We keep losing first-time flyers to cheap drones that break in the first week. I want a small camera quadcopter with prop guards for them: something they can fly in the garden in dry weather, bump into a wall, drop on its legs and fly again. We'd make 60,000 a year and I need it out of the factory for under 30 dollars with camera and battery. It should weigh 340 g ready to fly and fit a 550 mm square carton 140 mm high without taking anything off. About seven minutes in the air, at around 50 W in the hover. It has to take a 10 g landing on its legs, and whichever way it drifts into a flat wall, the wall should meet a guard before a blade. The pilot must be able to tell nose from tail in the air, at dusk too.

Two things are fixed. The battery is the pack we already sell as a spare: two cells, 7.4 V, 1,000 mAh, 33 x 70 x 14 mm, with an XT30 plug and a three-pin balance lead. The camera is the 720p module with a microSD slot from our other toys, 1 W, and it's the only thing the drone carries. The radio is 2.4 GHz like the rest of the range. Pack and card must come out without tools. Props, guards and legs are spares that a customer changes with a small cross-head screwdriver.

On making it: we have our own toolroom, press shop, moulding hall and assembly lines, and the usual suppliers nearby for castings, machined and turned parts, gears, springs, rubber, sheet metal, electronics, foam and packaging. Pick whatever suits.

# The design

**What a beginner's drone has to bear**

The brief asks for 340 g. My estimate is about 390 g plus 15 g of wire, so I work the loads at 405 g. That is 4.0 N, or 1.0 N a rotor in the hover. I design each rotor for 1.8 N, so that the aircraft can climb and catch itself. A 10 g landing gives 0.405 x 9.81 x 10 / 4 = 10 N a leg.

**Seven minutes from a 7.4 Wh pack**

1. **Large, slow rotors.** The blades are 191 mm across, on a 263 mm square. For equal lift, power goes with one over the diameter. 80 mm rotors would make a smaller aircraft but need 2.4 times the power, about 100 W, and would empty the pack in under five minutes.

2. **Brushed motors with one gear stage.** A rotor needs about 17 mN m at 4,100 rpm to lift 1 N. A small brushed can motor gives 2.8 mN m continuously, so it can't drive the rotor directly. A brushless motor could, but each one needs a three-phase controller, and four of those would strain the 30 dollar aim. A 10-tooth pinion on a 71-tooth wheel, module 0.4, gives 7.1 to 1 at 16.2 mm centres.
   - Hover: 17 mN m needed; 2.8 x 7.1 x 0.9 = 18 available.
   - Full throttle: about 30 mN m needed for 1.75 N at 5,400 rpm; 5.1 x 7.1 x 0.9 = 33 available at the 3.8 A limit. That takes the full 7.4 V, so lift on a draining pack has to be tested.
   - Tooth load: 33 / 14.2 = 2.3 N. Over a 3 mm face with a form factor of 0.4 that is about 5 MPa, low for acetal.

3. **One carrier for the whole drive.** Motor and rotor bearings sit in one PP-GF30 moulding, so one mould sets the gear centres. The material is stiff, bears the motor's heat and takes up no water. Two 3 x 6 x 2 mm ball bearings stand 32.3 mm apart on centres. Lift passes from the shaft's head through the wheel's hub to the lower bearing's inner ring.

4. **Open pods.** Air passes through the cap's vents, past the motor and through windows in the foot.

**Walls, floors and fingers**

5. **Quarter guards, not full rings.** Each rim reaches 49.8° either side of its arm's diagonal. A flat wall needs 45°, so four arcs cover every heading. Full rings would have 3.6 times the rim length, on an aircraft already too heavy. The rim's inner edge clears the blade tips by 10 mm. Two prongs and one screw hold a guard. The blades stay open to fingers from above, from below and from the body's side; a way to shield them must be worked out.

6. **Skids under the belly.** Landing on the four pods would save two pieces, but it would leave only 10 mm under the camera and send the shock through the arms at about 190 mm from the middle. The skids bring it in 55 mm from the middle, where bulkheads tie each mount to the belly. The pods then hang 31 mm clear of the floor. Left and right skids are the same PP piece.

7. **Two ABS shells, 1 mm thick.** Separate arms would mean smaller moulds, but four more joints to screw and align. Here the shells close into hollow arms that also carry the wires. At the arm's waist, 64 mm from the rotor, lift gives 1.8 x 64 = 115 N mm. That is little for a closed section 20 mm wide, so lift doesn't set the wall.

**Pack, card and camera without tools**

8. **Pack in from the tail.** A belly hatch would open onto the camera. Instead the pack slides over two rails against a foam pad, behind a PP door with a pinch catch. The XT30 coupling is stowed above the bay and draws out of the tail to be parted.

9. **A tray that does four jobs.** It roofs the bay, caps the door's hinge pins, keeps the switch in its pocket and carries the main board. Two of its six screws stand 5 mm from the hinge line, to hold the pins down.

10. **Camera in its own split case** under the belly. The card stands out 2.2 mm to be gripped.

**Control, wiring and telling nose from tail**

11. **One 48 mm square board** on silicone grommets, which damp the gears' buzz (90 x 71 = 6,400 Hz at full throttle) on its way to the gyro. A blocked motor would draw 7.4 / 0.44 = 17 A, so each has a shunt and a 5 A fuse, and the firmware must hold it to 3.8 A.

12. **Wires.** Motor and light leads run inside the arms. A fork in each arm holds the motor's pair. They plug into the board; the battery's pigtail is soldered to it.

13. **Orange front propellers, dark rear ones**, two headlights behind clear lenses and a light under each arm.

**Making 60,000 a year**

- Injection moulding for all plastic pieces; the volume pays for the moulds. Four identical drives, feet and guards share tools.
  - ABS: shells, tray, caps, camera case and lid.
  - PP, where pieces flex or take knocks: feet, guards, skids, door, propellers, light covers.
  - PC: eye lenses. Acetal: wheel and spacer.
  - The shells' outer faces have about 2° of draft; bosses and ribs mostly 0.5 to 0.7°. Slides form the side windows of foot and cap, the camera case's lens hole and the screw holes of propellers and skids.
- Pinion: brass, turned, reamed and hobbed.
- Rotor shaft: stainless wire, headed, knurled, cross-drilled and ground.
- Circuit boards: FR4. Battery pad: die-cut foam.
- Bought: motors, bearings, pack, camera module, card, switch, LEDs, antenna, connectors, fuses, grommets and 75 screws.

**Assembly and service**

1. Build four drives: bearings, motor with pinion, spindle from below, spacer on top.
2. Lay light boards, headlights, switch and door in the lower shell; screw the tray down over the door's pins; add the main board.
3. Screw in the drives and the camera; plug their leads into the main board.
4. Fit lenses and caps to the upper shell, lower it over the spindles and screw it from below.
5. Add feet, light covers, skids, guards and propellers.
6. With the switch off, slide in the pack, join and stow the coupling, and shut the door.

**Check against the brief**

- Mass 340 g: **missed**, about 405 g estimated. It also leaves the motors only some 5% under their rated torque in the hover, by estimate, so their heat has to be measured. The shells, feet and other mouldings must be redrawn lighter to shed 405 - 340 = 65 g and whatever stiffer guards and the shield for fingers add; how much they can give and still take knocks has to be worked out.
- 550 x 550 x 140 mm: **met**, 491 x 491 x 124 mm over the guards.
- 50 W in the hover: **to be tested**. Four motors at 2 A and 5.3 V take 42 W, lights and electronics 2 W. The pack gives about 8 A only while the motors' switches are on, about 72% of the time.
- Seven minutes: **to be tested**. 80% of 7.4 Wh at 50 W lasts 7.1 minutes.
- 10 g landing: **to be tested**. I estimate that a mount yields above 45 N, against 10 N. The skid itself may give way before its mount, and its limit isn't known yet: it has to be worked out, also for one leg landing first.
- Wall meets a guard first: **met** in geometry at every heading.
- Bump into a wall and fly again: **missed**. The guards are slender and fend off only a slow touch; a fast hit can bend them into the blades. Stiffer guards, at some cost in weight, must keep a bump at walking pace within the 10 mm before the blades, and a limit on tilt must make faster ones rare; both have to be worked out and tested. A long run-up or a gust can still bring it in faster and cost a propeller; whether that will do must be asked of the buyer.
- Pack and card without tools: **met**.
- Propellers, guards and legs with a screwdriver: **met**; one, one and two screws each.
- Nose from tail, at dusk too: **to be tested** in the air.
- Given pack, camera and 2.4 GHz radio: **met** for the pack (33 x 14 mm in a bay of 34 x 15 mm) and the radio. The camera's case must still be checked against the module's drawing.
- Under 30 dollars: **not costed**; parts, moulding and assembly must be priced before release. Brushed motors, shared moulds and a single main board serve it.
- 60,000 a year: **not shown**. The processes suit it, but mould cavities, cycle times and line hours have to be worked out.
- Outlasting the first week: **to be tested**; an endurance run must show the wear of brushes and gears.

Other trade-offs: changing a motor means taking off propellers, guards, light covers, feet and the upper shell. Stall protection depends on firmware still to be written and tested, which must switch a blocked motor off: held at 3.8 A it would go on heating, and no fuse that lets it fly would cut that. A blocked motor reaches 3.8 A with its switch on 3.8 / 17 = 22% of the time, one at speed only near full throttle. So the firmware is to stop all four motors when one has been at the limit for 0.3 s with its switch on less than half the time. Should the firmware fail, each motor's fast 5 A fuse, which carries the 3.8 A, has to cut the 17 A of a blocked rotor, 3.4 times its rating, before the motor burns; how soon it does has to be tested. Full throttle draws about 14 A, and up to 15.5 A at the motors' current limit, through a coupling rated 15 A continuous and 30 A peak, so the firmware must keep it to short bursts.

**Too heavy, too soft**

The model below has neither firmer guards nor lighter mouldings yet. These, the limit on tilt, the stall firmware, the test of the fuses, the skids' strength, the shield for fingers, the cost and the other open checks above all hold up its release.

design.py (build123d, millimetres) builds the pieces and their assembly, and ends with product, the parts list, where each made piece names the folder of its shop programs. Its other words: bodies: what moves as one, the first standing still; joins: how the copies of a body hold; joints: a tree, each at 0 in the pose drawn; stops: copies that meet at the end of a range; couples: gears, screws, belts and cables; cables: drawn only; order: each copy with the way it comes from, and how far; show: about six seconds of the product at work; limbs: a latch, tab or flap that bends as part of its piece; yearly: how many are made in a year; spec: the ratings, loads, sizes and flows of such a product; drives: what moves each axis; tools: tool points with their payload; balances: it walks, flies, swims or balances. Part 1 of 3:

FILE: design.py
"""Camera quadcopter with four geared rotors, propeller guards and skids."""
import functools
import math

from build123d import *

# The nose points to -y. Heights (h) count from the seam of the shells. Along an arm, r counts from the
# middle of the aircraft and u from the rotor axis; t runs across the arm.

# ---- Layout
SEAM = 72                       # above the floor
ROTOR_R = 186
ARMS = {"front left": -45, "rear left": 45, "rear right": 135, "front right": 225}
BLADE_ANGLES = {"front left": 74, "rear left": 106, "rear right": 74, "front right": 106}
WALL = 1
DRAFT = 2                       # degrees, outer faces
CORE_DRAFT = 0.7                # degrees, bosses and ribs
PIN_DRAFT = 0.55                # degrees, deep pilots
PLAY = 0.2                      # between mouldings

# ---- Thread-forming screws 1.7 and their bosses
SCREW_D, SCREW_HEAD_D, SCREW_HEAD_H = 1.7, 3.2, 1.4
SHORT_SCREW, SKID_SCREW_L, FOOT_SCREW_L = 6, 12, 16
PILOT_D, PILOT_DEPTH, CLEAR_D = 1.35, 6, 2
BOSS_D, WELL_D, TOWER_D, SEAT = 3.7, 3.7, 5.7, 1.4
RIB = 0.9
PEG_D = 1.8

# ---- Body, from beak to tail
BODY = [
    # y, crown h, valley x h, ridge x h, ridge's outer edge x h, flank's fullness, half width, crease h, keel x h
    (-83, 8, 10, 7.3, 11.6, 9.4, 13, 7.8, 0.05, 14.4, 5.2, 12, -1.6),
    (-77, 14.5, 11, 13, 13.3, 16.6, 15.2, 14.2, 0.05, 20.5, 6.5, 13, -3.2),
    (-70, 20.2, 12, 18, 15, 22.5, 17.3, 20, 0.08, 27.5, 7.5, 16, -5.5),
    (-60, 26.5, 14, 24.3, 17.3, 28.4, 20, 25.9, 0.13, 35.5, 8.5, 20, -9.5),
    (-45, 33, 17.3, 30.7, 20.6, 33, 24, 30.2, 0.13, 37.5, 9, 25, -15.5),
    (-30, 37, 20.3, 34.2, 23.3, 36, 26.8, 32.7, 0.12, 40, 10, 28.5, -21),
    (-15, 39.6, 21, 36.8, 24.2, 39, 28.3, 35.5, 0.08, 42.5, 14, 30, -22),
    (0, 40.6, 19.5, 38.5, 22.8, 42.2, 28, 38.7, 0.07, 43, 16, 30, -22),
    (15, 40.3, 16.7, 38.8, 20.5, 44.3, 26.8, 41, 0.07, 42, 16, 30, -22),
    (30, 38.7, 14, 37.7, 19, 45.6, 25.7, 42.6, 0.1, 38, 16, 28, -22),
    (45, 36.3, 11.5, 35.6, 17.8, 46, 24.6, 42.8, 0.12, 32.5, 16, 24.5, -22),
    (60, 33, 9, 32.5, 16.8, 44.8, 23, 41.5, 0.12, 28, 16, 21.5, -22),
    (78, 28.4, 6.5, 28, 16, 41.3, 20.8, 38, 0.1, 24, 16, 19.5, -22),
    (96, 24, 5.5, 23.7, 15, 35.8, 18.3, 33.3, 0.1, 21, 16, 18, -22)]
BEAK_H, BEAK_PROUD, BEAK_END_Y = 5, 0.8, -59                        # the beak's lip runs on under the eyes
BELLY_H = -20.5
TAIL = [(65.3, -23), (76, 2), (81.5, 19), (85, 27), (93.6, 33)]     # y, h of the rear edge
TAIL_NOTCH = [(6.5, 80), (14, 93.6)]                                # x, y between the fins
EYE = [(16.3, -78.6), (17.1, -71), (26.2, -56), (31, -54), (30.6, -63.5)]   # x, y
EYE_PROUD, EYE_FLANGE, EYE_T = 0.3, 1.2, 1.4
HEADLIGHT_AT, HEADLIGHT_H = (22, -63), 8.5

# ---- Arms: on each side the front and the rear arm are one wing, which turns through the crotch
WING_TURN_R = 53
WING = [
    # r, half width to nose or tail, to crotch, crease h on these two sides, fullness, shoulder t h, ridge t h, underside's inset from both edges and h
    (11, 12, 25, 9, 4, 0.05, 23.5, 20.5, 1.2, 32, 7, -6),
    (30, 18, 24.3, 9, 4, 0.05, 22.7, 20.5, 1.2, 31.5, 7, -6),
    (45, 22.5, 22.6, 9, 5, 0.05, 20.2, 19.8, 1.2, 29.8, 6.5, -6),
    (53, 22.5, 21.2, 9, 6, 0.05, 18, 19, 1.2, 28.3, 6, -6),
    (70, 19, 16.6, 8.5, 8, 0.05, 11.5, 17.6, 1.2, 25, 5, -6),
    (85, 14.5, 13.6, 8.5, 8.5, 0.06, 8.4, 16.6, 1.2, 22.5, 4, -6),
    (98, 12, 12, 8.5, 8.5, 0.07, 7.3, 15.7, 1.2, 20.9, 3.3, -6),
    (110, 10.6, 10.6, 8.8, 8.8, 0.08, 6.7, 15.2, 1.2, 19.9, 2.8, -4.2),
    (122, 10, 10, 9, 9, 0.08, 6.3, 15.2, 1.2, 19.6, 2.6, -2.9),
    (133, 10, 10, 9.5, 9.5, 0.08, 6.3, 16, 1.3, 20.8, 2.6, -2.6),
    (143, 10.6, 10.6, 10, 10, 0.05, 6.7, 18.2, 2, 25, 3.5, -3.7),
    (150, 12, 12, 10.5, 10.5, 0.02, 8.5, 18.5, 5, 26, 5.5, -6.5),
    (165, 18, 18, 10.5, 10.5, 0, 15.3, 18.5, 13, 26.5, 5.5, -15),
    (180, 24, 24, 10.5, 10.5, 0, 22.1, 18.5, 20.5, 26.5, 5.5, -15),
    (216, 38.4, 38.4, 10.5, 10.5, 0, 36.5, 18.5, 35, 26.5, 5.5, -15)]
ARM_END_R = 150                 # where the lower shell meets the foot
ARM_SCREWS = [(102, 9.3), (102, -9.3), (65, 15.3)]                  # r, t (positive to the crotch)
NOSE_SCREW = (0, -77)
ARM_CORE, NOSE_CORE = 8.5, 12   # these bosses are cored up to the skin
LEAD_D, POWER_LEAD_D = 1.3, 2   # 22 and 18 AWG
ARM_RIBS = (79, 117)            # r

# ---- Pod
POD = [(0, 26.6, 24.8), (18, 26, 24.2), (25, 19.5, 18.8)]               # h, u of the end face, t of the cheek at the side corner
POD_CORNER_U, CHEEK_SLOPE = -6, 0.35
POD_TOP = POD[-1][0]
POD_WINDOW_H, POD_WINDOW_DEPTH = 13.5, 2
END_WINDOW_W, CHEEK_WINDOW_W, CHEEK_WINDOW_U = 9.5, 11, 7
POD_DIMPLE = [(-37, 1.2), (-26.5, 6.5)]                             # u, t
POD_DIMPLE_DEPTH = 2.5
PANEL_U, PANEL_H, PANEL_PROUD, PANEL_BEVEL = (-28, -14), 11.5, 1, 2.5
POD_SCREWS = [(20.5, 0), (-14, 16.3), (-14, -16.3)]                   # u, t
POD_BOSS_H, POD_CORES = 10.5, (11.5, 12.5, 12.5)                    # the bosses' mouths, and how deep each is cored
GUARD_SCREW_U, GUARD_LUG_H = 29, 8.5

# ---- Foot
FOOT = [
    # h, heel u t, side corner u t, toe u t
    (0, -35.9, 12, -5, 24.4, 26.6, 13.4),
    (-6.5, -35.7, 6.5, -4, 22.2, 25.2, 12.4),
    (-15, -27.3, 5.9, -3, 18.6, 22, 10.6),
    (-41, -1.6, 4, 2.4, 7.6, 10.4, 5.2)]
HEEL_WINDOW = [(-23, -12.5), (-9, -14.5), (-6.5, -28.5)]            # u, h
CHEEK_VENT = [(2, -25), (13.6, -25), (10.6, -34), (3.4, -34)]
TOE_VENT = [(-5.6, -25), (5.6, -25), (3.8, -34), (-3.8, -34)]   # t, h
GUSSETS_U, FOOT_WALL, FOOT_SOLE = (6.5, 12.5), 0.8, 1.4

# ---- Motor cap
CAP_H, CAP_R, CAP_U = 10.5, (15.5, 13), 1.2                         # radius at the foot and on top
CAP_HOOD = [((-24.8, 7.2), (-6, 13.5)), ((-20, 5.5), (-4.5, 10.7))]     # u, t at the foot and on top
CAP_WINDOW = [(-18.4, 4.2), (-9.5, 7)]                              # u, t
CAP_VENTS_U, CAP_VENT = (-17.4, -14, -10.6), (1.8, 5)
CAP_SCREWS = [(0, 9), (0, -9)]

# ---- Drive
MODULE, PINION_TEETH, GEAR_TEETH, SHIFT, BACKLASH = 0.4, 10, 71, 0.3, 0.05
MOTOR_U = -MODULE * (PINION_TEETH + GEAR_TEETH) / 2
MOTOR_D, MOTOR_FLATS, MOTOR_L, MOTOR_SHAFT_D, MOTOR_BOSS_D = 15.5, 12, 25, 1.5, 6
MOTOR_TAG_U, MOTOR_TAG_T, MOTOR_TAG_H, MOTOR_AMPS = 2.5, 4.5, 2, 3.8   # the controller holds each motor to these amps
MOTOR_SCREWS, MOTOR_SCREW_L, MOTOR_THREAD_L = (5, -5), 3, 2.5           # t; screws ISO 7045 in the motor's face
DECK_H, DECK = 1, 1.2                                               # the carrier's plate
MOTOR_H, MOTOR_SOCKET_H = DECK_H + DECK, 2.5
TONGUE_SCREW_R, TONGUE_PEG_R, TONGUE_W, LOCATE = 141, 146.5, 6.4, 0.1          # play on the pilots
BEARING_BORE, BEARING_D, BEARING_W = 3, 6, 2                        # ball bearing MR63
BALL_D, BALL_CIRCLE = 0.8, 4.5
TUBE_D, TUBE_BORE, TUBE_TOP = 7.8, 5.3, 35.3
TUBE_RIB_H = (5, 14)                                                # at the pillars and at the tube
END_PLAY, PRESS = 0.3, 0.06
GEAR_H, GEAR_W, GEAR_HUB_D, GEAR_HUB_H = -3.5, 3, 6, -5
GEAR_RIM_R = MODULE * (GEAR_TEETH / 2 - 1.25 - SHIFT) - 1.2
PINION_H, PINION_W, PINION_BORE = -4, 4, 1.48                       # reamed: 0.004 to 0.02 tight
SHAFT_D, SHAFT_TOP, SHAFT_HEAD_D, SHAFT_HEAD_H = 2.99, 46, 4.5, 1
SMALL_SCREW_D, SMALL_PITCH = 1.6, 0.35                              # M1.6, in the motors and the hubs
KNURL_D, KNURL_L = 3.1, 5
SPACER_D, SPACER_NOSE, THRUST_D = 9, 0.7, 4.2                      # the noses touch the inner rings only
SPACER_BORE, CAP_HOLE_D = 2.9, SPACER_D + 0.8                       # pressed on, the spacer keeps the spindle in

# ---- Propeller
HUB_D, HUB_H, HUB_SCREW_H, HUB_SCREW_L = 9.4, 37.5, 41, 6           # screw ISO 7045
HUB_TOP, HUB_DIMPLE_D = 49.3, 1.6
BLADE = [
    # span, leading edge c h, trailing edge c h, thickness, camber
    (0, 7.5, 47.8, -7.5, 47.8, 3, 0),
    (6, 10.3, 48.8, -11, 45.2, 2.5, 0.5),
    (13, 11.2, 49, -16, 41.3, 1.7, 1.3),
    (20, 10.8, 48.7, -17, 40.5, 1.4, 1.7),
    (50, 9.2, 47.1, -13, 40.8, 1.2, 1.3),
    (96, 6.7, 44.6, -6.6, 41.3, 1, 0.6)]
BLADE_PLAN = [(0, 7), (10, 10.7), (95.5, 6.4), (93.5, -6.5), (19.5, -16.7), (7, -8), (0, -7)]  # span, c
BLADE_EDGE, BLADE_TIP_R = 0.8, 3.5                                  # blunt edges

# ---- Guard
RIM_R, RIM_ANGLE, RIM_W, RIM_END_W, RIM_H, RIM_T = 114, 49.8, 8.5, 3.4, 42.6, 4.2
RIM_SKIN, HOOK = 1.4, (3, 7)
TAB = (19, 12.6, 5.5, 2.5)                                          # width at the foot and on top, height, corner radius
RIM_SLOTS, RIM_LONG_SLOT = (6.5, 9.5, 12.5, 15.5), (33, 43)         # degrees
SPOKE_ROOT = [(6.5, 20.8, 6), (22, 28, 5.6)]                          # u, t, width
SPOKE_DEPTH = 2.4               # above and below the seam
SPOKE = [
    # radius, angle and h of the widest line, width, top face in and up, underside out and down
    (78, 33.6, 3.6, 4.6, 0.5, 1.8, 0.5, 1.8),
    (103.4, 29.3, 17.6, 4.2, 1, 1.2, 1.8, 1.6),
    (107.7, 29.3, 43.2, 4.2, 0.3, 0, 2.8, 0)]
BRACE_W, BRACE_T = 2.8, 2.8
SPOKE_WALL, SPOKE_GROOVE = 1.2, 0.75    # beside the groove, and its share of the depth under the widest line
PRONG_U, PRONG_T, PRONG_SEAT_U = -3.5, (15.4, 18.4), -1.2
BRIDGE_T, BRIDGE_W, BRIDGE_U = 2.2, 2.4, 31.8

# ---- Skid: y, z from the floor on one side of the middle, and x, z seen from the front
SKID_TOP = 57.5
SKID_OUTER = [(36.5, SKID_TOP), (44, SKID_TOP), (52, 52), (72.5, -0.4)]
SKID_INNER = [(59.5, 5), (57, 22), (49.5, 36), (42.5, 39.5), (36.5, 40)]
SKID_FRONT = [(34.5, SKID_TOP + 1), (38.3, 40.5), (45, 36.5), (60, 2.5), (62.5, -1), (68, -1), (71, 3.5), (48, 52), (43, SKID_TOP + 1)]
SKID_WALL, SKID_DRAFT = 0.9, 0.8
SKID_HEEL = (65, 63)                                                # x, y where a leg stands on the floor
SKID_LEG_Z, SKID_LEG_WALL, SKID_ROOF = 14, 1.7, 3                   # the walls thicken toward the mounts
SKID_SCREW, SKID_PEG_D, SKID_PEG_H = (38, 40.2), 4, 2
SKID_POST_D, BULKHEAD_X, BULKHEAD_T = 6.3, (21, 59), 1.2            # a bulkhead ties each mount to the belly and the wing's edge

# ---- Arm lights
COVER = [(70, 5.8, 3.3), (76, 6, 3.4), (150, 6, 3.4), (181, 4.3, 3)]    # r, half width, depth
COVER_SCREW_R, COVER_PAD_H, COVER_WALL = 130, -3.1, 0.8
LIGHT_R, LIGHT_BOARD, LIGHT_PEGS, LIGHT_PEG_L = 85, (25, 7, 0.8), (-9.5, 9.5), 2
LIGHT_H, LIGHT_PAD_U = -6.05, 1.8

# ---- Battery bay and door
BATTERY, BATTERY_Y, BATTERY_H = (33, 70, 14), 25.5, -15
PAD, PAD_SQUEEZE = (12, 8, 6), 1.5                                  # soft open-cell polyurethane, 5 N at most
HINGE_Y, HINGE_H, HINGE_D = 62, -17.4, 3
TRAY_X, TRAY_TOP = 17.2, 1
LUG_X, LUG_SCREW_Y = TRAY_X + 2, HINGE_Y - 5                        # the tray caps the door's pins and is screwed down beside them
SILL_Y, SILL_H = HINGE_Y + 1.7, 0.8                                 # crest of the bead on which the open door rests
RAIL_X, RAIL_RAMP, TRAY_FLARE = 10, (4, 1.5), (3, 1.7)              # lead-ins for the pack: length, and drop or spread
DOOR_LEAN, DOOR_T = 19.6, 1.2
DOOR_HEEL = (1.2, 26)                                               # it is so much thicker at the hinge, running out over that length
DOOR = [(16.5, 0), (16.5, 8), (20.4, 8), (21.4, 18.5), (20.4, 35), (18.6, 46), (16.8, 51), (14.8, 51), (9.5, 46)]
CATCH_W, CATCH_L, CATCH_AT, CATCH_T = 8, 13.5, 41.9, 1.4            # a U-spring; CATCH_AT is the underside of its free leg at the hook
CATCH_GAP, CATCH_LOOP = 3.7, 2                                      # between its legs, at the hook and at the bend
CATCH_BARB, CATCH_FACE, CATCH_TAB, CATCH_ROOT = 1.5, 1.1, 6, CATCH_L - CATCH_LOOP / 2 - CATCH_T
DOOR_STOP_H, DOOR_OPEN, CATCH_BEND = 24, 87.5, 10.5

# ---- On/off switch in the belly
SWITCH_AT, SWITCH_BODY, SWITCH_KNOB, SWITCH_TRAVEL, SWITCH_PITCH = (-22.5, 31), (4.4, 8.6, 4.7), (2, 2, 4), 2, 2

# ---- Main board
BOARD, BOARD_T, BOARD_H, BOARD_SCREW, BOARD_HOLE_D = 48, 0.8, 4.8, 20, 3.2
GROMMET_D, GROMMET_BORE, GROMMET_FLANGE, GROMMET_SQUEEZE = 4.8, 2.4, 1.2, 0.15
BOARD_POST_D, BOARD_POST_H = 4.2, BOARD_H - GROMMET_FLANGE + GROMMET_SQUEEZE
SHOULDER, BOARD_THREAD_L = 2 * (BOARD_H - BOARD_POST_H) + BOARD_T, 5    # the screw's shoulder seats on the post and sets the squeeze
MOTOR_SOCKET_AT, LIGHT_SOCKET_AT, HEADLIGHT_SOCKET_AT, CAMERA_SOCKET_AT = (20.2, 12), (13.5, 20.5), (21, -2.5), (0, -20.5)
SWITCH_SOCKET_AT = (-7.5, 20.5)
MOTOR_FUSE, MOTOR_FUSE_AT = (1.6, 3.2, 0.6), (14.5, 12)             # size 1206, beside the motor sockets
POWER_PADS, ANTENNA_AT = (2.4, 19.8), (-20.5, 3.5)
ANTENNA, LED_D = (0.8, 30), 3
BOARD_CORNER, LIGHT_BOARD_CORNER, VOLTS = 2, 1, 7.4
POWER_SOCKET_Y, POWER_BEND = 36, 6.5                                # where the coupling is stowed, and its leads' radius
POWER_PULL, POWER_PART = 50, 12                                     # how far it draws out, and how far its halves part

# ---- Camera
CAMERA = [(6.5, -31.5), (11.5, -26), (11.5, 18)]                    # x, y
CAMERA_SPLIT, CAMERA_BOTTOM, LENS_H, LENS_D = -22.5, -30, -26, 5
CAMERA_WALL = 1.2
CAMERA_FLOOR = CAMERA_BOTTOM + CAMERA_WALL
CAMERA_EAR = (21.5, -11)
CAMERA_SCREWS = [(6.8, -22.5), (-6.8, 14.3)]
CAMERA_LEAD_Y, CARD, CARD_Y = -19, (15, 11, 1), 2                   # microSD card
CARD_X = CAMERA[1][0] + 2.2 - CARD[0]                               # it stands out to be gripped
LENS_HEAD = (5.8, 3.9, 5.6)                                         # the sensor's block
LENS_RING_D, CAMERA_GROOVES = 6.8, (0.2, 0.5)                       # the grooves' places along each front corner


# ---------------------------------------------------------------- Helpers
def slope(degrees):
    return math.tan(math.radians(degrees))


def polar(radius, degrees):
    return radius * math.cos(math.radians(degrees)), radius * math.sin(math.radians(degrees))


def both_sides(half):
    """An outline that is symmetric about its first coordinate's zero."""
    return [*half, *((-a, b) for a, b in reversed(half))]


def both_edges(half):
    """An outline that is symmetric about its second coordinate's zero."""
    return [*half, *((a, -b) for a, b in reversed(half))]


def quarters(x, y):
    return [(x, -y), (x, y), (-x, y), (-x, -y)]


def row_at(rows, s):
    """The row at s, on smooth curves that pass through all rows and never overshoot them."""
    rates = [[(v - u) / (b[0] - a[0]) for u, v in zip(a, b)] for a, b in zip(rows, rows[1:])]
    slopes = [rates[0], *([2 * p * q / (p + q) if p * q > 0 else 0 for p, q in zip(a, b)] for a, b in zip(rates, rates[1:])), rates[-1]]
    k = sum(row[0] < s for row in rows[1:-1])
    step = rows[k + 1][0] - rows[k][0]
    f = (s - rows[k][0]) / step
    return [(1 + 2 * f) * (1 - f) ** 2 * a + f * (1 - f) ** 2 * step * p + f * f * (3 - 2 * f) * b + f * f * (f - 1) * step * q
            for a, b, p, q in zip(rows[k], rows[k + 1], slopes[k], slopes[k + 1])]


def steps(first, last, count):
    return [first + (last - first) * k / count for k in range(count + 1)]


def full(a, b, fullness):
    """The middle of a curve that bulges outward from the upper point a to the lower point b."""
    return a[0] + (b[0] - a[0]) * (0.5 + fullness), a[1] + (b[1] - a[1]) * (0.5 - fullness)


def inset(rings, wall, past=None):
    """The sections of the room inside a loft. With past, each section's last edge is the open rim, and the room runs so far beyond it."""
    rooms = []
    for i, ring in enumerate(rings):
        before, after, n = rings[max(i - 1, 0)], rings[min(i + 1, len(rings) - 1)], len(ring)
        axis = sum((ring[j - 1].cross(ring[j]) for j in range(n)), Vector()).normalized()
        edges = []
        for j in range(n):
            k = (j + 1) % n
            along = (ring[k] - ring[j]).normalized()
            inward = axis.cross(along)
            normal = along.cross(after[j] + after[k] - before[j] - before[k]).normalized()
            edges.append((inward, -past if past and k == 0 else wall / abs(normal.dot(inward))))
        room = []
        for j in range(n):
            (m1, d1), (m2, d2) = edges[j - 1], edges[j]
            mean, turn = (m1 + m2) / 2, (m1 - m2) / 2
            room.append(ring[j] + mean * ((d1 + d2) / 2 / mean.dot(mean)) + turn * ((d1 - d2) / 2 / (turn.dot(turn) + 0.015)))
        rooms.append(room)
    return rooms


def lofted(rings, curved=()):
    """A smooth solid through evenly spaced closed sections. The points numbered in curved lie on a curve; the others are corners."""
    rings = [[Vector(p) for p in (*ring, ring[0])] for ring in rings]
    corners = [j for j in range(len(rings[0])) if j not in curved]
    lines = [Edge.make_spline(list(points), parameters=steps(0, 1, len(rings) - 1)) for points in zip(*rings)]
    sides = [Shell.make_loft([Wire([line]) for line in lines[a:b + 1]]).face() for a, b in zip(corners, corners[1:])]
    ends = [Face(Wire([min(side.edges(), key=lambda e: (e @ 0.5 - (ring[a] + ring[b]) / 2).length) for side, a, b in zip(sides, corners, corners[1:])]))
            for ring in (rings[0], rings[-1])]
    return Solid(Shell([*sides, *ends])).fix()


def faceted(rings):
    """A solid with straight edges from each closed section to the next."""
    return Solid.make_loft([Wire.make_polygon(ring) for ring in rings], ruled=True)


def stack(*levels):
    """A faceted solid through outlines (h, [(x, y), ...])."""
    return faceted([[(x, y, h) for x, y in outline] for h, outline in levels])


def post(at, start, end, d, draft=CORE_DRAFT):
    """A round post, d across at the height start, that widens by its draft toward the height end."""
    wide = d + 2 * abs(end - start) * slope(draft)
    plane = Plane((*at, start), x_dir=(1, 0, 0), z_dir=(0, 0, end - start))
    return Solid.make_cone(d / 2, wide / 2, abs(end - start), plane) if draft else Solid.make_cylinder(d / 2, abs(end - start), plane)


def web(a, b, start, end, thick=RIB, draft=CORE_DRAFT):
    """A straight rib from a to b, thick at the height start, that thickens by its draft toward the height end."""
    a, b = Vector(a), Vector(b)
    along = (b - a).normalized()
    across = Vector(-along.Y, along.X)
    levels = []
    for h in (start, end):
        more = abs(h - start) * slope(draft)
        corners = [p + along * (way * more) + across * (side * (thick / 2 + more)) for p, way, side in ((a, -1, -1), (b, 1, -1), (b, 1, 1), (a, -1, 1))]
        levels.append((h, [(p.X, p.Y) for p in corners]))
    return stack(*levels)


def prism(outline, plane, start, end):
    """An outline drawn on a plane, from start to end along the plane's normal."""
    face = Face(Wire.make_polygon([plane.offset(start).from_local_coords(p) for p in outline]))
    return Solid.extrude(face, plane.z_dir * (end - start))


def block(x0, x1, y0, y1, z0, z1):
    return Solid.make_box(x1 - x0, y1 - y0, z1 - z0, Plane((x0, y0, z0)))


def pilot(at, mouth, way, depth=PILOT_DEPTH, draft=0.0):
    """The cored hole of a thread-forming screw, with its lead-in; way is +1 upward or -1 downward."""
    outline = [(0, 0), (PILOT_D / 2 + 0.25, 0), (PILOT_D / 2, 0.3), (PILOT_D / 2 - depth * slope(draft), depth), (0, depth)]
    return Solid.revolve(Face(Wire.make_polygon([(at[0] + r, at[1], mouth + way * z) for r, z in outline])), 360, Axis((*at, 0), (0, 0, 1)))


def peg(at, root, tip):
    """A locating peg with its lead-in."""
    r, lead_in = PEG_D / 2, math.copysign(0.4, tip - root)
    outline = [(0, root), (r, root), (r, tip - lead_in), (r - 0.3, tip), (0, tip)]
    return Solid.revolve(Face(Wire.make_polygon([(at[0] + a, at[1], h) for a, h in outline])), 360, Axis((*at, 0), (0, 0, 1)))


def screw_well(at, seat, mouth):
    """The well in which a screw's head sits under the height seat, and the hole above it."""
    return post(at, seat, mouth, WELL_D).fuse(post(at, seat - 0.5, seat + SEAT, CLEAR_D, 0))


def on_arm(angle, r, t=0.0):
    """x, y of a place on the arm that points at angle."""
    x, y = polar(1, angle)
    return r * x - t * y, r * y + t * x


def crotch_side(angle):
    """+1 where t runs from this arm toward its crotch."""
    return 1 if angle % 180 > 90 else -1


def on_pods(*shapes):
    return [shape.moved(Location((*on_arm(angle, ROTOR_R), 0), angle)) for angle in ARMS.values() for shape in shapes]


def on_arms(*shapes):
    return [shape.moved(Location((0, 0, 0), angle)) for angle in ARMS.values() for shape in shapes]


def left_and_right(shape):
    return [shape, shape.mirror(Plane.YZ)]


def both_flanks(shape):
    return [shape, shape.mirror(Plane.XZ)]


SHELL_BUMPS = [on_arm(angle, r, t * crotch_side(angle)) for angle in ARMS.values() for r, t in ARM_SCREWS]
SHELL_SCREWS = [*SHELL_BUMPS, NOSE_SCREW]
HINGE_SCREWS = both_sides([(LUG_X, LUG_SCREW_Y)])
TRAY_SCREWS = [*quarters(BOARD_SCREW, BOARD_SCREW), *HINGE_SCREWS]


# ---------------------------------------------------------------- The skin
@functools.cache
def canopy(wall=0.0):
    """The back with its two ridges, or the room a wall inside it."""
    rings = []
    for s in steps(BODY[0][0] + max(wall, 0), BODY[-1][0], 30):
        y, crown, vx, vh, ix, ih, ox, oh, fullness, w, crease, _, _ = row_at(BODY, s)
        edge = (w - crease * slope(DRAFT), crease)
        half = [(w, 0), edge, full((ox, oh), edge, fullness), (ox, oh), (ix, ih), (vx, vh)]
        rings.append([Vector(x, y + h * slope(DRAFT), h) for x, h in (*half, (0, crown), *both_sides(half)[6:])])
    return lofted(inset(rings, wall, 1) if wall else rings, curved=(2, 6, 10))


@functools.cache
def belly(wall=0.0):
    rings = []
    for s in steps(BODY[0][0] + wall, BODY[-1][0], 30):
        y, *_, w, _, x, h = row_at(BODY, s)
        rings.append([Vector(a, y - b * slope(DRAFT), b) for a, b in both_sides([(w, 0), (x, h)])])
    return lofted(inset(rings, wall, 1) if wall else rings).cut(block(-60, 60, -100, 110, -40, BELLY_H + wall))


def wing_rings(section, end):
    """Sections of the left wing, from the front pod through the crotch to the rear pod."""
    middle, pivot = WING_TURN_R * (1 - math.pi / 4), WING_TURN_R * math.sqrt(2)
    rear = []
    for r in steps(middle, end, round((end - middle) / 6)):
        turn = min((r - middle) / WING_TURN_R, math.pi / 4)
        along, across = Vector(math.sin(turn), math.cos(turn)), Vector(math.cos(turn), -math.sin(turn))
        centre = Vector(pivot, 0) - across * WING_TURN_R + along * max(r - WING_TURN_R, 0)
        rear.append([centre + across * t + Vector(0, 0, h) for t, h in section(*row_at(WING, r)[1:])])
    return [*([Vector(p.X, -p.Y, p.Z) for p in ring] for ring in rear[:0:-1]), *rear]


def cheek(h, u):
    """t of the pod's cheek."""
    low, high = (POD[0], POD[1]) if h <= POD[1][0] else (POD[1], POD[2])
    return low[2] + (high[2] - low[2]) * (h - low[0]) / (high[0] - low[0]) - (u - POD_CORNER_U) * CHEEK_SLOPE


def pod_facets(wall):
    """What is cut from the end of an arm to leave the pod's cheeks, end face, chamfers and flat top."""
    (h0, u0, _), (h1, u1, _), (h2, u2, _) = POD
    levels = []
    for h, u, at, more in ((h0 - 3, u0 + (u0 - u1) / 6, h0 - 3, 1), (h1 - 0.4 * wall, u1, h1, 1), (h2 - wall, u2, h2, 0.45)):
        u, less = u - more * wall, more * wall * math.hypot(1, CHEEK_SLOPE)
        levels.append((h, both_edges([(-60, cheek(at, -60) - less), (u, cheek(at, u) - less)])))
    return block(-56, 40, -50, 50, -2, 40).cut(stack(*levels))


@functools.cache
def upper_wing(wall=0.0):
    def section(wi, wo, ci, co, fullness, st, sh, tt, th, *_):
        t, h = full((tt, th), edge := (wi - ci * slope(DRAFT), ci), fullness)
        return [(wo, 0), (wo - co * slope(DRAFT), co), (st, sh), (tt, th), (-tt, th), (-t, h), (-edge[0], ci), (-wi, 0)]
    rings = wing_rings(section, WING[-1][0])
    return lofted(inset(rings, wall, 1.5) if wall else rings, curved=(5,)).cut(*on_pods(pod_facets(wall))[:2])


@functools.cache
def lower_wing(wall=0.0):
    def section(wi, wo, *rest):
        less, h = rest[-2:]
        return [(wo, 0), (wo - less, h), (less - wi, h), (-wi, 0)]
    rings = wing_rings(section, ARM_END_R + 2 * bool(wall))
    return lofted(inset(rings, wall, 1.5) if wall else rings)


def flank(u):
    """t of the pod's flank at the seam."""
    return row_at(WING, ROTOR_R + u)[1]


def tail_edge(h):
    """y of the belly's rear edge."""
    (y0, h0), (y1, h1) = TAIL[:2]
    return y0 + (y1 - y0) * (h - h0) / (h1 - h0)


def tail_undercut():
    """All that lies under and behind the tail's rear edge."""
    return prism([*TAIL, (110, TAIL[-1][1]), (110, TAIL[0][1])], Plane.YZ, -32, 32)


def grown(outline, by):
    """A convex outline with each side moved out."""
    return [(p.X, p.Y) for p in inset([[Vector(x, y, h) for x, y in outline] for h in (0, 1)], -by)[0]]


# ---------------------------------------------------------------- Shells
def beak_lip():
    """A band round the nose, which runs out at the front arms."""
    edge = [(row_at(BODY, y)[9], y) for y in steps(BODY[0][0], BEAK_END_Y, 4)]
    proud = [(x + BEAK_PROUD * share, y - BEAK_PROUD * share) for (x, y), share in zip(edge, (0.9, 0.8, 0.8, 0.8, -0.3))]
    return stack(*((h, both_sides([(x - less, y + less) for x, y in proud])) for h, less in ((0, 0), (BEAK_H, 0.15), (BEAK_H + 1.5, 1.1))))


@functools.cache
def upper_skin():
    with BuildPart() as skin:
        add(canopy())
        add(left_and_right(upper_wing()))
        add([post(at, 0, 5.5, TOWER_D, -9) for at in SHELL_BUMPS])
        add(beak_lip())
        # Raised panel on each flank of a pod, and the lug for the guard's screw
        u0, u1 = PANEL_U
        panel = stack(*((h, [(u0 + less, flank(u0) - 1), (u1 - less, flank(u1) - 1), (u1 - less - 0.4, flank(u1) + PANEL_PROUD - back),
                             (u0 + less + 0.4, flank(u0) + PANEL_PROUD - back + 0.6)])
                        for h, less, back in ((0, 0, 0), (PANEL_H - PANEL_BEVEL, 0.3, 0.3), (PANEL_H, 0.9, 1.7))))
        neck = web((POD[0][1] - 0.8, 0), (GUARD_SCREW_U, 0), GUARD_LUG_H, BRIDGE_T, 2.4, DRAFT)
        lug = post((GUARD_SCREW_U, 0), GUARD_LUG_H, BRIDGE_T, BOSS_D, DRAFT).fuse(neck)
        add(on_pods(*both_flanks(panel), lug))
    return skin.part


def guard_notches():
    """The pod's rim steps up over the root of each spoke."""
    u, root_u = SPOKE_ROOT[0][0] - PLAY, SPOKE_ROOT[1][0]
    return both_flanks(stack(*((h, [(u - more, PRONG_T[0] - PLAY), (root_u + 2, PRONG_T[0] - PLAY), (root_u + 2, 24), (u - more, 24)])
                               for h, more in ((-1, 0.15), (SPOKE_DEPTH + 0.1, 0)))))


@functools.cache
def upper_room():
    """The hollow of the upper shell, between its bosses and ribs."""
    with BuildPart() as room:
        add(canopy(WALL))
        add(left_and_right(upper_wing(WALL)))
        # Bosses for the screws of the shells and feet
        add([post(at, 0, 28, BOSS_D) for at in SHELL_SCREWS], mode=Mode.SUBTRACT)
        add([web(on_arm(angle, r, t * crotch_side(angle)), on_arm(angle, r, 1.6 * t * crotch_side(angle)), 0.5, 24) for angle in ARMS.values()
             for r, t in ARM_SCREWS[2:]], mode=Mode.SUBTRACT)
        bosses = [post(at, POD_BOSS_H, POD_TOP, BOSS_D, 0.5) for at in POD_SCREWS]
        ties = [web((u, t), (1.3 * u, 0) if not t else (u - 2, 1.3 * t), POD_BOSS_H + 2, POD_TOP) for u, t in POD_SCREWS]
        # Ribs that keep the guard's prongs down
        ties += both_flanks(web((PRONG_SEAT_U, PRONG_T[1] - 1.4), (PRONG_SEAT_U, POD[0][2]), BRIDGE_T + LOCATE, POD_TOP, RIB, 0.5))
        pad = stack((POD_TOP - POD_DIMPLE_DEPTH - WALL, grown(both_edges(POD_DIMPLE), WALL - 0.4)), (POD_TOP, grown(both_edges(POD_DIMPLE), WALL + 0.2)))
        add(on_pods(*bosses, *ties, pad), mode=Mode.SUBTRACT)
        add(on_pods(*guard_notches()))
        # Keeper for the door's catch, and the door's stops
        y, h = on_door(CATCH_AT + CATCH_T + 0.25, CATCH_FACE - 0.7)
        add(web((-CATCH_W / 2, y + 0.6), (CATCH_W / 2, y + 0.6), h, 33, 1.2), mode=Mode.SUBTRACT)
        y = HINGE_Y + (DOOR_STOP_H - HINGE_H) * slope(DOOR_LEAN) - DOOR_T / 2 / math.cos(math.radians(DOOR_LEAN))
        add([web((x, y - 3), (x, y), DOOR_STOP_H, 31, 1.2) for x in (-6.2, 6.2)], mode=Mode.SUBTRACT)
    return room.part


def upper_pilots():
    pod = [*(pilot(at, POD_BOSS_H, 1, depth, PIN_DRAFT) for at, depth in zip(POD_SCREWS, POD_CORES)),
           pilot((GUARD_SCREW_U, 0), BRIDGE_T, 1, GUARD_LUG_H - BRIDGE_T)]
    return [*(pilot(at, 0, 1, ARM_CORE, PIN_DRAFT) for at in SHELL_BUMPS), pilot(NOSE_SCREW, 0, 1, NOSE_CORE, PIN_DRAFT), *on_pods(*pod)]


def motor_outline(more):
    """The section of the motor's can about its own axis, larger by more."""
    with BuildSketch() as can:
        Circle(MOTOR_D / 2 + more)
        Rectangle(MOTOR_FLATS + 2 * more, 2 * MOTOR_D, mode=Mode.INTERSECT)
    return can.sketch


@functools.cache
def upper_windows():
    """Eyes, the notch between the fins, and the openings of the pods."""
    def window(width):
        return stack(*((h, both_edges([(-POD_WINDOW_DEPTH - less, w), (3, w)]))
                       for h, w, less in ((POD_WINDOW_H, width / 2 - 1, 0), (POD_WINDOW_H + 1.5, width / 2 + 0.4, 0.04), (POD_TOP, width / 2 + 3, 0.3))))
    cheek_window = window(CHEEK_WINDOW_W).moved(Location((CHEEK_WINDOW_U, cheek(POD[1][0], CHEEK_WINDOW_U), 0), 90 - math.degrees(math.atan(CHEEK_SLOPE))))
    dimple = stack((POD_TOP - POD_DIMPLE_DEPTH, grown(both_edges(POD_DIMPLE), -0.4)), (POD_TOP + 1, grown(both_edges(POD_DIMPLE), 0.16)))
    with BuildPart() as hatch:      # for the motor, its leads, the bearing tube and cooling air
        with BuildSketch(Plane.XY.offset(POD_TOP - WALL - 0.2)):
            with Locations((MOTOR_U, 0)):
                add(motor_outline(0.8))
            Circle(SPACER_D / 2 + 1.5)
            with Locations((4.5, 0)):
                Circle(7.8)
            Polygon(*both_edges([(MOTOR_U + 2, 7.6), (-3.6, 7.6), (-1, 3)])[::-1], align=None)
            with Locations(*CAP_SCREWS):
                Circle(CLEAR_D / 2)
        extrude(amount=2)
    pod = on_pods(window(END_WINDOW_W).moved(Pos(POD[1][1], 0)), *both_flanks(cheek_window), dimple, *hatch.solids())
    eye = stack((6, grown(EYE, -0.22)), (30, grown(EYE, 0.1)))
    (x0, y0), (x1, y1) = TAIL_NOTCH
    notch = stack(*((h, both_sides([(x0, y0 - less), (x1, y1 - less), (30, y1 - less), (30, 110)])) for h, less in ((22, 0), (46, 0.8))))
    return [*pod, *left_and_right(eye), notch]


def make_upper_shell():
    with BuildPart() as shell:
        add(upper_skin())
        add(upper_room(), mode=Mode.SUBTRACT)
        add(tail_undercut(), mode=Mode.SUBTRACT)
        add(upper_windows(), mode=Mode.SUBTRACT)
        add(upper_pilots(), mode=Mode.SUBTRACT)
    return shell.part


@functools.cache
def lower_skin():
    with BuildPart() as skin:
        add(belly())
        add(left_and_right(lower_wing()))
        add([post(at, 0, -5, TOWER_D, -DRAFT) for at in SHELL_BUMPS])
        add([post(at, SKID_TOP - SEAM, -4, SKID_POST_D, DRAFT) for at in quarters(*SKID_SCREW)])
        x, y = SKID_SCREW
        add([stack(*((h, [(side * a, at + b) for a, b in both_edges([(BULKHEAD_X[0] + 3, half), (x + reach, half)])])
                     for h, reach, half in ((SKID_TOP - SEAM, 4.6, 0.7), (-5.2, 13, 0.9)))) for side in (1, -1) for at in (y, -y)])      # buttresses
        # Seat of the light cover, and the pegs of the light board
        add(on_arms(post((COVER_SCREW_R, 0), COVER_PAD_H, -2, TOWER_D), *(peg((LIGHT_R + u, 0), LIGHT_H + 0.5, LIGHT_H - LIGHT_PEG_L) for u in LIGHT_PEGS)))
    return skin.part


def skid_bulkheads():
    """Each skid's post runs on up to the seam, where two walls cross."""
    (x, y), (inner, outer), top = SKID_SCREW, BULKHEAD_X, -0.6
    across = stack(*((h, [(a, y + b) for a, b in both_edges([(start, half), (outer + 3, half)])])
                     for h, start, half in ((BELLY_H, inner, BULKHEAD_T / 2 + 0.15), (top, x - 9, BULKHEAD_T / 2))))
    rear = [across, web((x, y - 19), (x, y + 28), top, -8), post((x, y), top, -8, BOSS_D + 0.3)]
    return [tool for shape in rear for half in both_flanks(shape) for tool in left_and_right(half)]


def switch_pocket():
    """Four walls with a lead-in, in which the tray keeps the switch."""
    (x, y), (width, length, _), floor = SWITCH_AT, SWITCH_BODY, BELLY_H + WALL

    def outline(more):
        return quarters(width / 2 + more, length / 2 + more)
    walls = stack((floor - 0.5, outline(WALL + 0.2)), (floor + 2, outline(WALL + 0.15)))
    return walls.cut(stack((floor - 1, outline(LOCATE)), (floor + 1.6, outline(LOCATE)), (floor + 2.1, outline(LOCATE + 0.4)))).moved(Pos(x, y))


def lamp_post():
    """Holds a 3 mm LED behind the eye."""
    x, y = HEADLIGHT_AT
    seat = [post((x, y), HEADLIGHT_H, HEADLIGHT_H + 2, LED_D + 1, 10), web((x, y + 0.6), (x, y + 5), -8, HEADLIGHT_H + 2, LED_D + 0.1)]
    return post((x, y), HEADLIGHT_H + 1, -8, LED_D + 2.8).cut(*seat, post((x, y), -8, HEADLIGHT_H + 0.5, LED_D + 0.1))


@functools.cache
def lower_fittings():
    """Towers, ribs and lugs inside the lower shell."""
    floor = BELLY_H + WALL / 2
    towers = [post(at, 0, -9, TOWER_D + 0.2) for at in SHELL_SCREWS]
    seats = [post(at, HINGE_H, floor, TOWER_D) for at in TRAY_SCREWS]
    camera = [post((side * CAMERA_EAR[0], CAMERA_EAR[1]), BELLY_H + PILOT_DEPTH + 1, floor, BOSS_D) for side in (1, -1)]
    first, last, (run, drop) = BATTERY_Y - BATTERY[1] / 2 + 1, HINGE_Y - 3, RAIL_RAMP
    rails = [stack(*((h, [(x + a, y) for a, y in both_sides([(half, first - less), (half, last - back)])])
                     for h, half, less, back in ((floor, 0.52, 0.1, -0.1), (BATTERY_H - drop, 0.47, 0.03, 0), (BATTERY_H, 0.45, 0, run))))
             for x in (-RAIL_X, RAIL_X)]
    lugs = left_and_right(web((LUG_X + 1, LUG_SCREW_Y - 1.2), (LUG_X + 1, tail_edge(HINGE_H)), HINGE_H, floor, 6.6))     # they run into the side walls
    top = BELLY_H + WALL
    sill = prism([(HINGE_Y, floor), (tail_edge(top), floor), (tail_edge(top), top), (SILL_Y, top + SILL_H), (HINGE_Y, top)], Plane.YZ, -LUG_X, LUG_X)
    arm = [post((TONGUE_SCREW_R, 0), DECK_H, -4, TOWER_D), post((TONGUE_PEG_R, 0), DECK_H, -6, BOSS_D), peg((TONGUE_PEG_R, 0), 0, MOTOR_H + 0.8),
           post((COVER_SCREW_R, 0), MOTOR_H + 1.3, -3, BOSS_D), post((COVER_SCREW_R, 0), MOTOR_H + 1.7, MOTOR_H + 1.3, BOSS_D - 0.8, 45)]
    arm += both_flanks(web((ARM_RIBS[1], LEAD_D + 0.1), (ARM_RIBS[1], LEAD_D + 1.3), 9, -1, RIB + 0.1))     # a fork holds the motor's leads
    ribs = []
    for angle in ARMS.values():
        for r in ARM_RIBS:
            _, wi, wo, *_ = row_at(WING, r + 0.6)
            ribs.append(web(on_arm(angle, r, -20), on_arm(angle, r, 20), -0.6, -8))
            for way, w in ((-crotch_side(angle), wi), (crotch_side(angle), wo)):    # tabs that locate the upper shell
                ribs.append(web(on_arm(angle, r, way * (w - WALL - PLAY - 2.6)), on_arm(angle, r, way * (w - WALL - PLAY - 0.2)), 2, -7, RIB + 0.2))
    return [*towers, *seats, *camera, *rails, *lugs, sill, *on_arms(*arm), *ribs, *skid_bulkheads(), switch_pocket(), *left_and_right(lamp_post())]


@functools.cache
def lower_room():
    with BuildPart() as room:
        add(belly(WALL))
        add(left_and_right(lower_wing(WALL)))
        add(block(-140, 140, -140, 140, 0, 20))
        add(lower_fittings(), mode=Mode.SUBTRACT)
        add(Solid.make_cylinder(HINGE_D / 2 + 0.1, 2 * TRAY_X + 4, Plane.YZ.offset(-TRAY_X - 2).shift_origin((-TRAY_X - 2, HINGE_Y, HINGE_H))))
    return room.part


@functools.cache
def lower_holes():
    """All that is cored from below."""
    wells = [screw_well(at, -SEAT, -12) for at in SHELL_SCREWS]
    wells += [screw_well(at, HINGE_H - SEAT, BELLY_H - 1) for at in TRAY_SCREWS]
    socket = SKID_TOP - SEAM + SKID_PEG_H
    skids = [post(at, socket, SKID_TOP - SEAM - 1, SKID_PEG_D + PLAY).fuse(pilot(at, socket, 1, 9)) for at in quarters(*SKID_SCREW)]
    camera = [pilot((side * CAMERA_EAR[0], CAMERA_EAR[1]), BELLY_H, 1) for side in (1, -1)]
    lead = block(-4.5, 4.5, CAMERA_LEAD_Y - 2.5, CAMERA_LEAD_Y + 2.5, BELLY_H - 1, BELLY_H + WALL + 0.2)
    arm = [screw_well((TONGUE_SCREW_R, 0), DECK_H - SEAT, -6), pilot((COVER_SCREW_R, 0), COVER_PAD_H, 1), post((LIGHT_R, 0), -7, -4.5, 5.5, 0)]
    (x, y), across, along = SWITCH_AT, SWITCH_KNOB[0] / 2 + 0.4, (SWITCH_KNOB[1] + SWITCH_TRAVEL) / 2 + 0.4
    knob = block(x - across, x + across, y - along, y + along, BELLY_H - 1, BELLY_H + WALL + 0.2)
    return [*wells, *skids, *camera, lead, knob, *on_arms(*arm)]


def make_lower_shell():
    with BuildPart() as shell:
        add(lower_skin())
        add(block(-130, 130, -130, 130, 0, 10))
        add(lower_room(), mode=Mode.SUBTRACT)
        add(tail_undercut(), mode=Mode.SUBTRACT)
        add(lower_holes(), mode=Mode.SUBTRACT)
    return shell.part


def on_door(up, inward):
    """y, h of a place on the shut door."""
    c, s = polar(1, DOOR_LEAN)
    return HINGE_Y + up * s - inward * c, HINGE_H + up * c + inward * s


EYE_BACK = max(y for _, y in EYE) + 0.6


def under_eye():
    """All under the land at the lens's lower edge."""
    return prism([(-86, 6.3), (-46, 15.9), (-46, -2), (-86, -2)], Plane.YZ, 5, 45)


def make_left_eye():
    """The lens stands in its window; a flange behind it, toward the middle and the rear, is glued to the shell."""
    flange = [(x - EYE_FLANGE * 0.8, y + EYE_FLANGE * 0.6) for x, y in EYE]
    with BuildPart() as lens:
        add(canopy(-EYE_PROUD) & stack((6, grown(EYE, -0.22)), (30, grown(EYE, -0.64))))
        add(canopy(WALL + 0.08) & stack((6, grown(flange, 0.4)), (30, grown(flange, 0))) & block(0, 40, -90, EYE_BACK, 0, 30))
        add(canopy(WALL + EYE_T).fuse(under_eye()), mode=Mode.SUBTRACT)
    return lens.part


def make_right_eye():
    with BuildPart() as lens:
        add(mirror(make_left_eye(), Plane.YZ, mode=Mode.PRIVATE))
    return lens.part

# ---------------------------------------------------------------- Pods: the origin lies on the rotor axis, x is u
def foot_body(wall=0.0):
    rings = [[Vector(u, t, h) for u, t in both_edges(list(zip(corners[::2], corners[1::2])))] for h, *corners in FOOT]
    if wall:
        rings[-1] = [p + (q - p) * (FOOT_SOLE / (q.Z - p.Z)) for p, q in zip(rings[-1], rings[-2])]
        rings = inset(rings, wall)
        rings[1] = [p + Vector(0.5 * (p.X < PANEL_U[0]), 0) for p in rings[1]]      # the heel's knuckle keeps its wall
    return faceted(rings)


def foot_room():
    """The hollow of a foot, between its screw towers and the tabs that locate it in the pod."""
    with BuildPart() as room:
        add(foot_body(FOOT_WALL))
        add(block(-45, 35, -30, 30, 0, 8))
        add([post(at, DECK_H, -30, TOWER_D + 0.2) for at in POD_SCREWS[:1]], mode=Mode.SUBTRACT)
        add([post(at, DECK_H, -14, TOWER_D + 0.2) for at in POD_SCREWS[1:]], mode=Mode.SUBTRACT)
        add(web(POD_SCREWS[0], (POD[0][1], 0), -0.5, -20, 3), mode=Mode.SUBTRACT)
        add(both_flanks(web((-26, flank(-26) - 5), (-26, flank(-26) - WALL - 0.7), 2, -9, RIB + 0.2)), mode=Mode.SUBTRACT)
        # A ledge under each prong of the guard, with a post on its outer side
        u, (inner, outer) = PRONG_SEAT_U, PRONG_T
        seat = [web((u, inner + 0.2), (u, cheek(0, u) - 0.3), -0.02, -20, RIB + 0.1), web((u, outer + LOCATE), (u, outer + 2), BRIDGE_T - PLAY, -1, RIB + 0.1)]
        add([tool for shape in seat for tool in both_flanks(shape)], mode=Mode.SUBTRACT)
    return room.part


def foot_skin():
    with BuildPart() as skin:
        add(foot_body())
        for u in GUSSETS_U:         # under the roots of the guard's spokes
            t = cheek(0, u)
            add(both_flanks(stack(*((h, [(u - half, t - 7), (u + half, t - 7), (u + half, t - less), (u - half, t - less)])
                                    for h, half, less in ((0, 0.75, 0), (-13, 0.55, 0.4), (-23, 0.45, 6.8))))))
        u0, u1 = PANEL_U            # the raised panel runs out on the foot
        add(both_flanks(stack((0, [(u0, flank(u0) - 1), (u1, flank(u1) - 1), (u1 - 0.4, flank(u1) + PANEL_PROUD), (u0 + 0.4, flank(u0) + PANEL_PROUD + 0.6)]),
                              (-6, [(u1 - 7, 13), (u1 - 3, 14.8), (u1 - 3.2, 15.8), (u1 - 6.8, 14.1)]))))
    return skin.part


def foot_notches():
    """Where the roots of the spokes lie."""
    u, t = SPOKE_ROOT[0][0] - PLAY, SPOKE_ROOT[0][1] - SPOKE_ROOT[0][2] / 2 - PLAY
    return both_flanks(stack(*((h, [(u - more, t - more), (u + 20, t - more), (u + 20, 30), (u - more, 30)])
                               for h, more in ((-SPOKE_DEPTH - 0.1, 0), (1, 0.15)))))


def foot_windows():
    """Those of the left side, of the right side and of the toe."""
    left = [stack_along(Plane.XZ, outline, -2, -30) for outline in (HEEL_WINDOW, CHEEK_VENT)]
    return left, [tool.mirror(Plane.XZ) for tool in left], [stack_along(Plane.YZ, TOE_VENT, 10, 30)]


def stack_along(plane, outline, start, end):
    """A window that widens by its draft from start to end along the plane's normal."""
    return faceted([[plane.offset(at).from_local_coords(p) for p in grown(outline, abs(at - start) * slope(1))] for at in (start, end)])


def foot_wells():
    return [screw_well(at, DECK_H - SEAT, -34 if not at[1] else -16) for at in POD_SCREWS]


def make_foot():
    with BuildPart() as foot:
        add(foot_skin())
        add(block(-40, 30, -26, 26, 0, 4))
        add(foot_room(), mode=Mode.SUBTRACT)
        add(foot_notches(), mode=Mode.SUBTRACT)
        add([tool for side in foot_windows() for tool in side], mode=Mode.SUBTRACT)
        add(foot_wells(), mode=Mode.SUBTRACT)
    return foot.part


def cap_body(wall=0.0):
    """A cone round the bearing with a hood over the motor, or the room inside them."""
    side = wall * 1.05
    with BuildPart() as body:
        with Locations((CAP_U, 0)):
            Cone(CAP_R[0] - side, CAP_R[1] - side, CAP_H, align=(Align.CENTER, Align.CENTER, Align.MIN))
        add(stack(*((h, grown(both_edges(hood), -side)) for h, hood in zip((0, CAP_H), CAP_HOOD))))
        if wall:
            split(bisect_by=Plane.XY.offset(CAP_H - wall), keep=Keep.BOTTOM)
    return body.part


def cap_room():
    with BuildPart() as room:
        add(cap_body(WALL))
        add([post(at, 0, CAP_H, BOSS_D) for at in CAP_SCREWS], mode=Mode.SUBTRACT)
        add([web((u, t), (u, 1.5 * t), 0.5, CAP_H, 2) for u, t in CAP_SCREWS], mode=Mode.SUBTRACT)
        add([pilot(at, 0, 1, CAP_H - WALL) for at in CAP_SCREWS])
        add(post((0, 0), CAP_H - 0.4, CAP_H - WALL - 0.1, CAP_HOLE_D, 45))      # leads the spacer through as the shell is closed
        # Gate at the foot of the hood's end
        u = CAP_HOOD[0][0][0]
        add(stack((0, both_edges([(u - 1, 4.8), (u + 3.5, 4.8)])), (3.8, both_edges([(u - 1, 3.6), (u + 3.5, 3.6)]))))
    return room.part


def cap_vents():
    """Those of the left side, of the right side and of the hood's end."""
    w, high = CAP_VENT
    def vent(at, h, high):
        return [(at, h - high / 2), (at + w / 2, h - high / 5), (at + w / 2, h + high / 5), (at, h + high / 2), (at - w / 2, h + high / 5),
                (at - w / 2, h - high / 5)]
    left = [stack_along(Plane.XZ, vent(u, CAP_H / 2 + 0.3, high), -3, -16) for u in CAP_VENTS_U]
    return left, [tool.mirror(Plane.XZ) for tool in left], [stack_along(Plane.YZ, vent(0, CAP_H - 3.6, 3), -19, -27)]


def cap_top_holes():
    with BuildPart() as holes:
        with BuildSketch(Plane.XY.offset(CAP_H - WALL - 0.1)):
            Circle(CAP_HOLE_D / 2)
            window = Polygon(*both_edges(CAP_WINDOW)[::-1], align=None, mode=Mode.PRIVATE)
            add(window.faces()[0].fillet_2d(1.5, window.vertices()))
        extrude(amount=1.5)
    return holes.solids()


def make_motor_cap():
    with BuildPart() as cap:
        add(cap_body())
        add(cap_room(), mode=Mode.SUBTRACT)
        add(cap_top_holes(), mode=Mode.SUBTRACT)
        add([tool for side in cap_vents() for tool in side], mode=Mode.SUBTRACT)
    return cap.part


def carrier_bore():
    """Both bearing seats and the bore between them."""
    seat, low, high = (BEARING_D - PRESS) / 2, DECK_H + BEARING_W, TUBE_TOP - BEARING_W
    with BuildPart() as bore:
        with BuildSketch(Plane.XZ):
            Polygon((0, DECK_H), (seat + 0.3, DECK_H), (seat, DECK_H + 0.3), (seat, low), (TUBE_BORE / 2 + 0.05, low), (TUBE_BORE / 2 - 0.15, (low + high) / 2),
                    (TUBE_BORE / 2 + 0.05, high), (seat, high), (seat, TUBE_TOP - 0.3), (seat + 0.3, TUBE_TOP), (0, TUBE_TOP), align=None)
        revolve(axis=Axis.Z)
    return bore.part


def make_motor_carrier():
    tongue_screw, tongue_peg, tongue_end = ((r - ROTOR_R, 0) for r in (TONGUE_SCREW_R, TONGUE_PEG_R, COVER_SCREW_R))
    with BuildPart() as carrier:
        with BuildSketch(Plane.XY.offset(DECK_H)):
            Circle(TUBE_D / 2 + 1.5)
            SlotCenterPoint((POD_SCREWS[0][0] / 2, 0), POD_SCREWS[0], TOWER_D - 1.5)
            SlotCenterPoint((POD_SCREWS[1][0], 0), POD_SCREWS[1], TOWER_D - 0.5)
            SlotCenterPoint((tongue_end[0] / 2, 0), tongue_end, TONGUE_W)
            with Locations((MOTOR_U, 0)):
                add(motor_outline(WALL + 0.3))
        extrude(amount=DECK)
        with BuildSketch(Plane.XY.offset(MOTOR_H)), Locations((MOTOR_U, 0)):
            add(motor_outline(WALL + 0.2))
        extrude(amount=MOTOR_SOCKET_H, taper=CORE_DRAFT)
        add(post((0, 0), TUBE_TOP, MOTOR_H, TUBE_D, 0.5))
        add(post(tongue_screw, DECK_H + PILOT_DEPTH + 1, MOTOR_H, BOSS_D))
        # Pillars under the pod's bosses; the outer one has a cup that centres the drive on its boss
        add([post(at, POD_BOSS_H, DECK_H, BOSS_D + 0.3) for at in POD_SCREWS[1:]])
        add(post(POD_SCREWS[0], POD_BOSS_H + 1.5, DECK_H, BOSS_D + 2))
        # Three ribs brace the tube against the pillars, and a fourth runs through the motor's seat to the tongue
        for u, t in POD_SCREWS:
            reach = math.hypot(u, t) - 1.5
            add(stack(*((h, [on_arm(math.degrees(math.atan2(t, u)), r, side) for r, side in both_edges([(3, half), (end, half)])])
                        for h, end, half in ((DECK_H, reach, 0.6), (TUBE_RIB_H[0], reach - 0.1, 0.55), (TUBE_RIB_H[1], 4.4, 0.45)))))
        add(web((tongue_peg[0] + 2.5, 0), (-3.5, 0), MOTOR_H + MOTOR_SOCKET_H - 0.3, MOTOR_H))
        # The motor's boss sets the centre distance, and the seat's flats turn it to its screws
        with BuildSketch(Plane.XY.offset(MOTOR_H)), Locations((MOTOR_U, 0)):
            add(motor_outline(0.15))
        extrude(amount=MOTOR_SOCKET_H, taper=-5, mode=Mode.SUBTRACT)
        add([carrier_bore(), pilot(tongue_screw, DECK_H, 1)], mode=Mode.SUBTRACT)
        add([post(at, DECK_H, POD_BOSS_H, CLEAR_D) for at in POD_SCREWS], mode=Mode.SUBTRACT)
        add([post(POD_SCREWS[0], POD_BOSS_H, POD_BOSS_H + 1.5, BOSS_D + LOCATE),
             post(POD_SCREWS[0], POD_BOSS_H + 0.8, POD_BOSS_H + 1.6, BOSS_D, 35)], mode=Mode.SUBTRACT)
        with BuildSketch(Plane.XY.offset(DECK_H)):
            with Locations(tongue_peg):
                Circle((PEG_D + LOCATE) / 2)
            with Locations((tongue_end[0] - 2, 0)):     # a fork on the light cover's boss aims the tongue
                SlotCenterToCenter(4.4, BOSS_D + 1.5 * LOCATE)
            with Locations((tongue_end[0] - 4, 0)):
                Rectangle(5, 2 * TONGUE_W)
            with Locations((MOTOR_U, 0)):
                Circle(MOTOR_BOSS_D / 2 + 0.03)
            with Locations(*((MOTOR_U, t) for t in MOTOR_SCREWS)):
                Circle(SMALL_SCREW_D / 2 + 0.1)
        extrude(amount=DECK, mode=Mode.SUBTRACT)
    return carrier.part


def spur_outline(teeth, shift):
    """Involute teeth of 20 degrees, one on +x."""
    pitch, pressure = MODULE * teeth / 2, math.radians(20)
    base, root, tip = pitch * math.cos(pressure), pitch - MODULE * (1.25 - shift), pitch + MODULE * (1 + shift)
    thick = MODULE * (math.pi / 2 + 2 * shift * math.tan(pressure)) - BACKLASH

    def half_angle(radius):
        roll = math.acos(min(base / radius, 1))
        return math.degrees(thick / 2 / pitch + math.tan(pressure) - pressure - math.tan(roll) + roll)
    radii, edges = steps(root, tip, 2), []
    for middle in steps(0, 360, teeth)[:-1]:
        rising, falling = ([polar(r, middle + side * half_angle(r)) for r in radii] for side in (-1, 1))
        land = (rising[-1], polar(tip, middle), falling[-1])
        gap = (falling[0], polar(root, middle + 180 / teeth), polar(root, middle + 360 / teeth - half_angle(root)))
        edges += [Edge.make_three_point_arc(*points) for points in (rising, land, falling[::-1], gap)]
    return Face(Wire(edges))


def make_main_gear():
    rim, bore = GEAR_RIM_R, BEARING_BORE / 2
    with BuildPart() as gear:
        extrude(spur_outline(GEAR_TEETH, -SHIFT).moved(Pos(0, 0, GEAR_H)), GEAR_W, dir=(0, 0, 1))
        with BuildSketch(Plane.XY.offset(GEAR_H + WALL)):
            Circle(rim)
        extrude(amount=GEAR_W, taper=-DRAFT, mode=Mode.SUBTRACT)
        add([post((0, 0), GEAR_HUB_H, GEAR_H, GEAR_HUB_D), post((0, 0), 0, GEAR_H, GEAR_HUB_D), post((0, 0), DECK_H - END_PLAY, 0, THRUST_D, 45)])
        with BuildSketch(Plane.XY.offset(GEAR_H)), PolarLocations((rim + GEAR_HUB_D / 2) / 2, 6):
            Circle(2.8)
        extrude(amount=WALL, mode=Mode.SUBTRACT)
        with BuildSketch(Plane.XZ):
            Polygon((0, GEAR_HUB_H), (bore + 0.3, GEAR_HUB_H), (bore, GEAR_HUB_H + 0.3), (bore, DECK_H), (0, DECK_H), align=None)
        revolve(axis=Axis.Z, mode=Mode.SUBTRACT)
    return gear.part
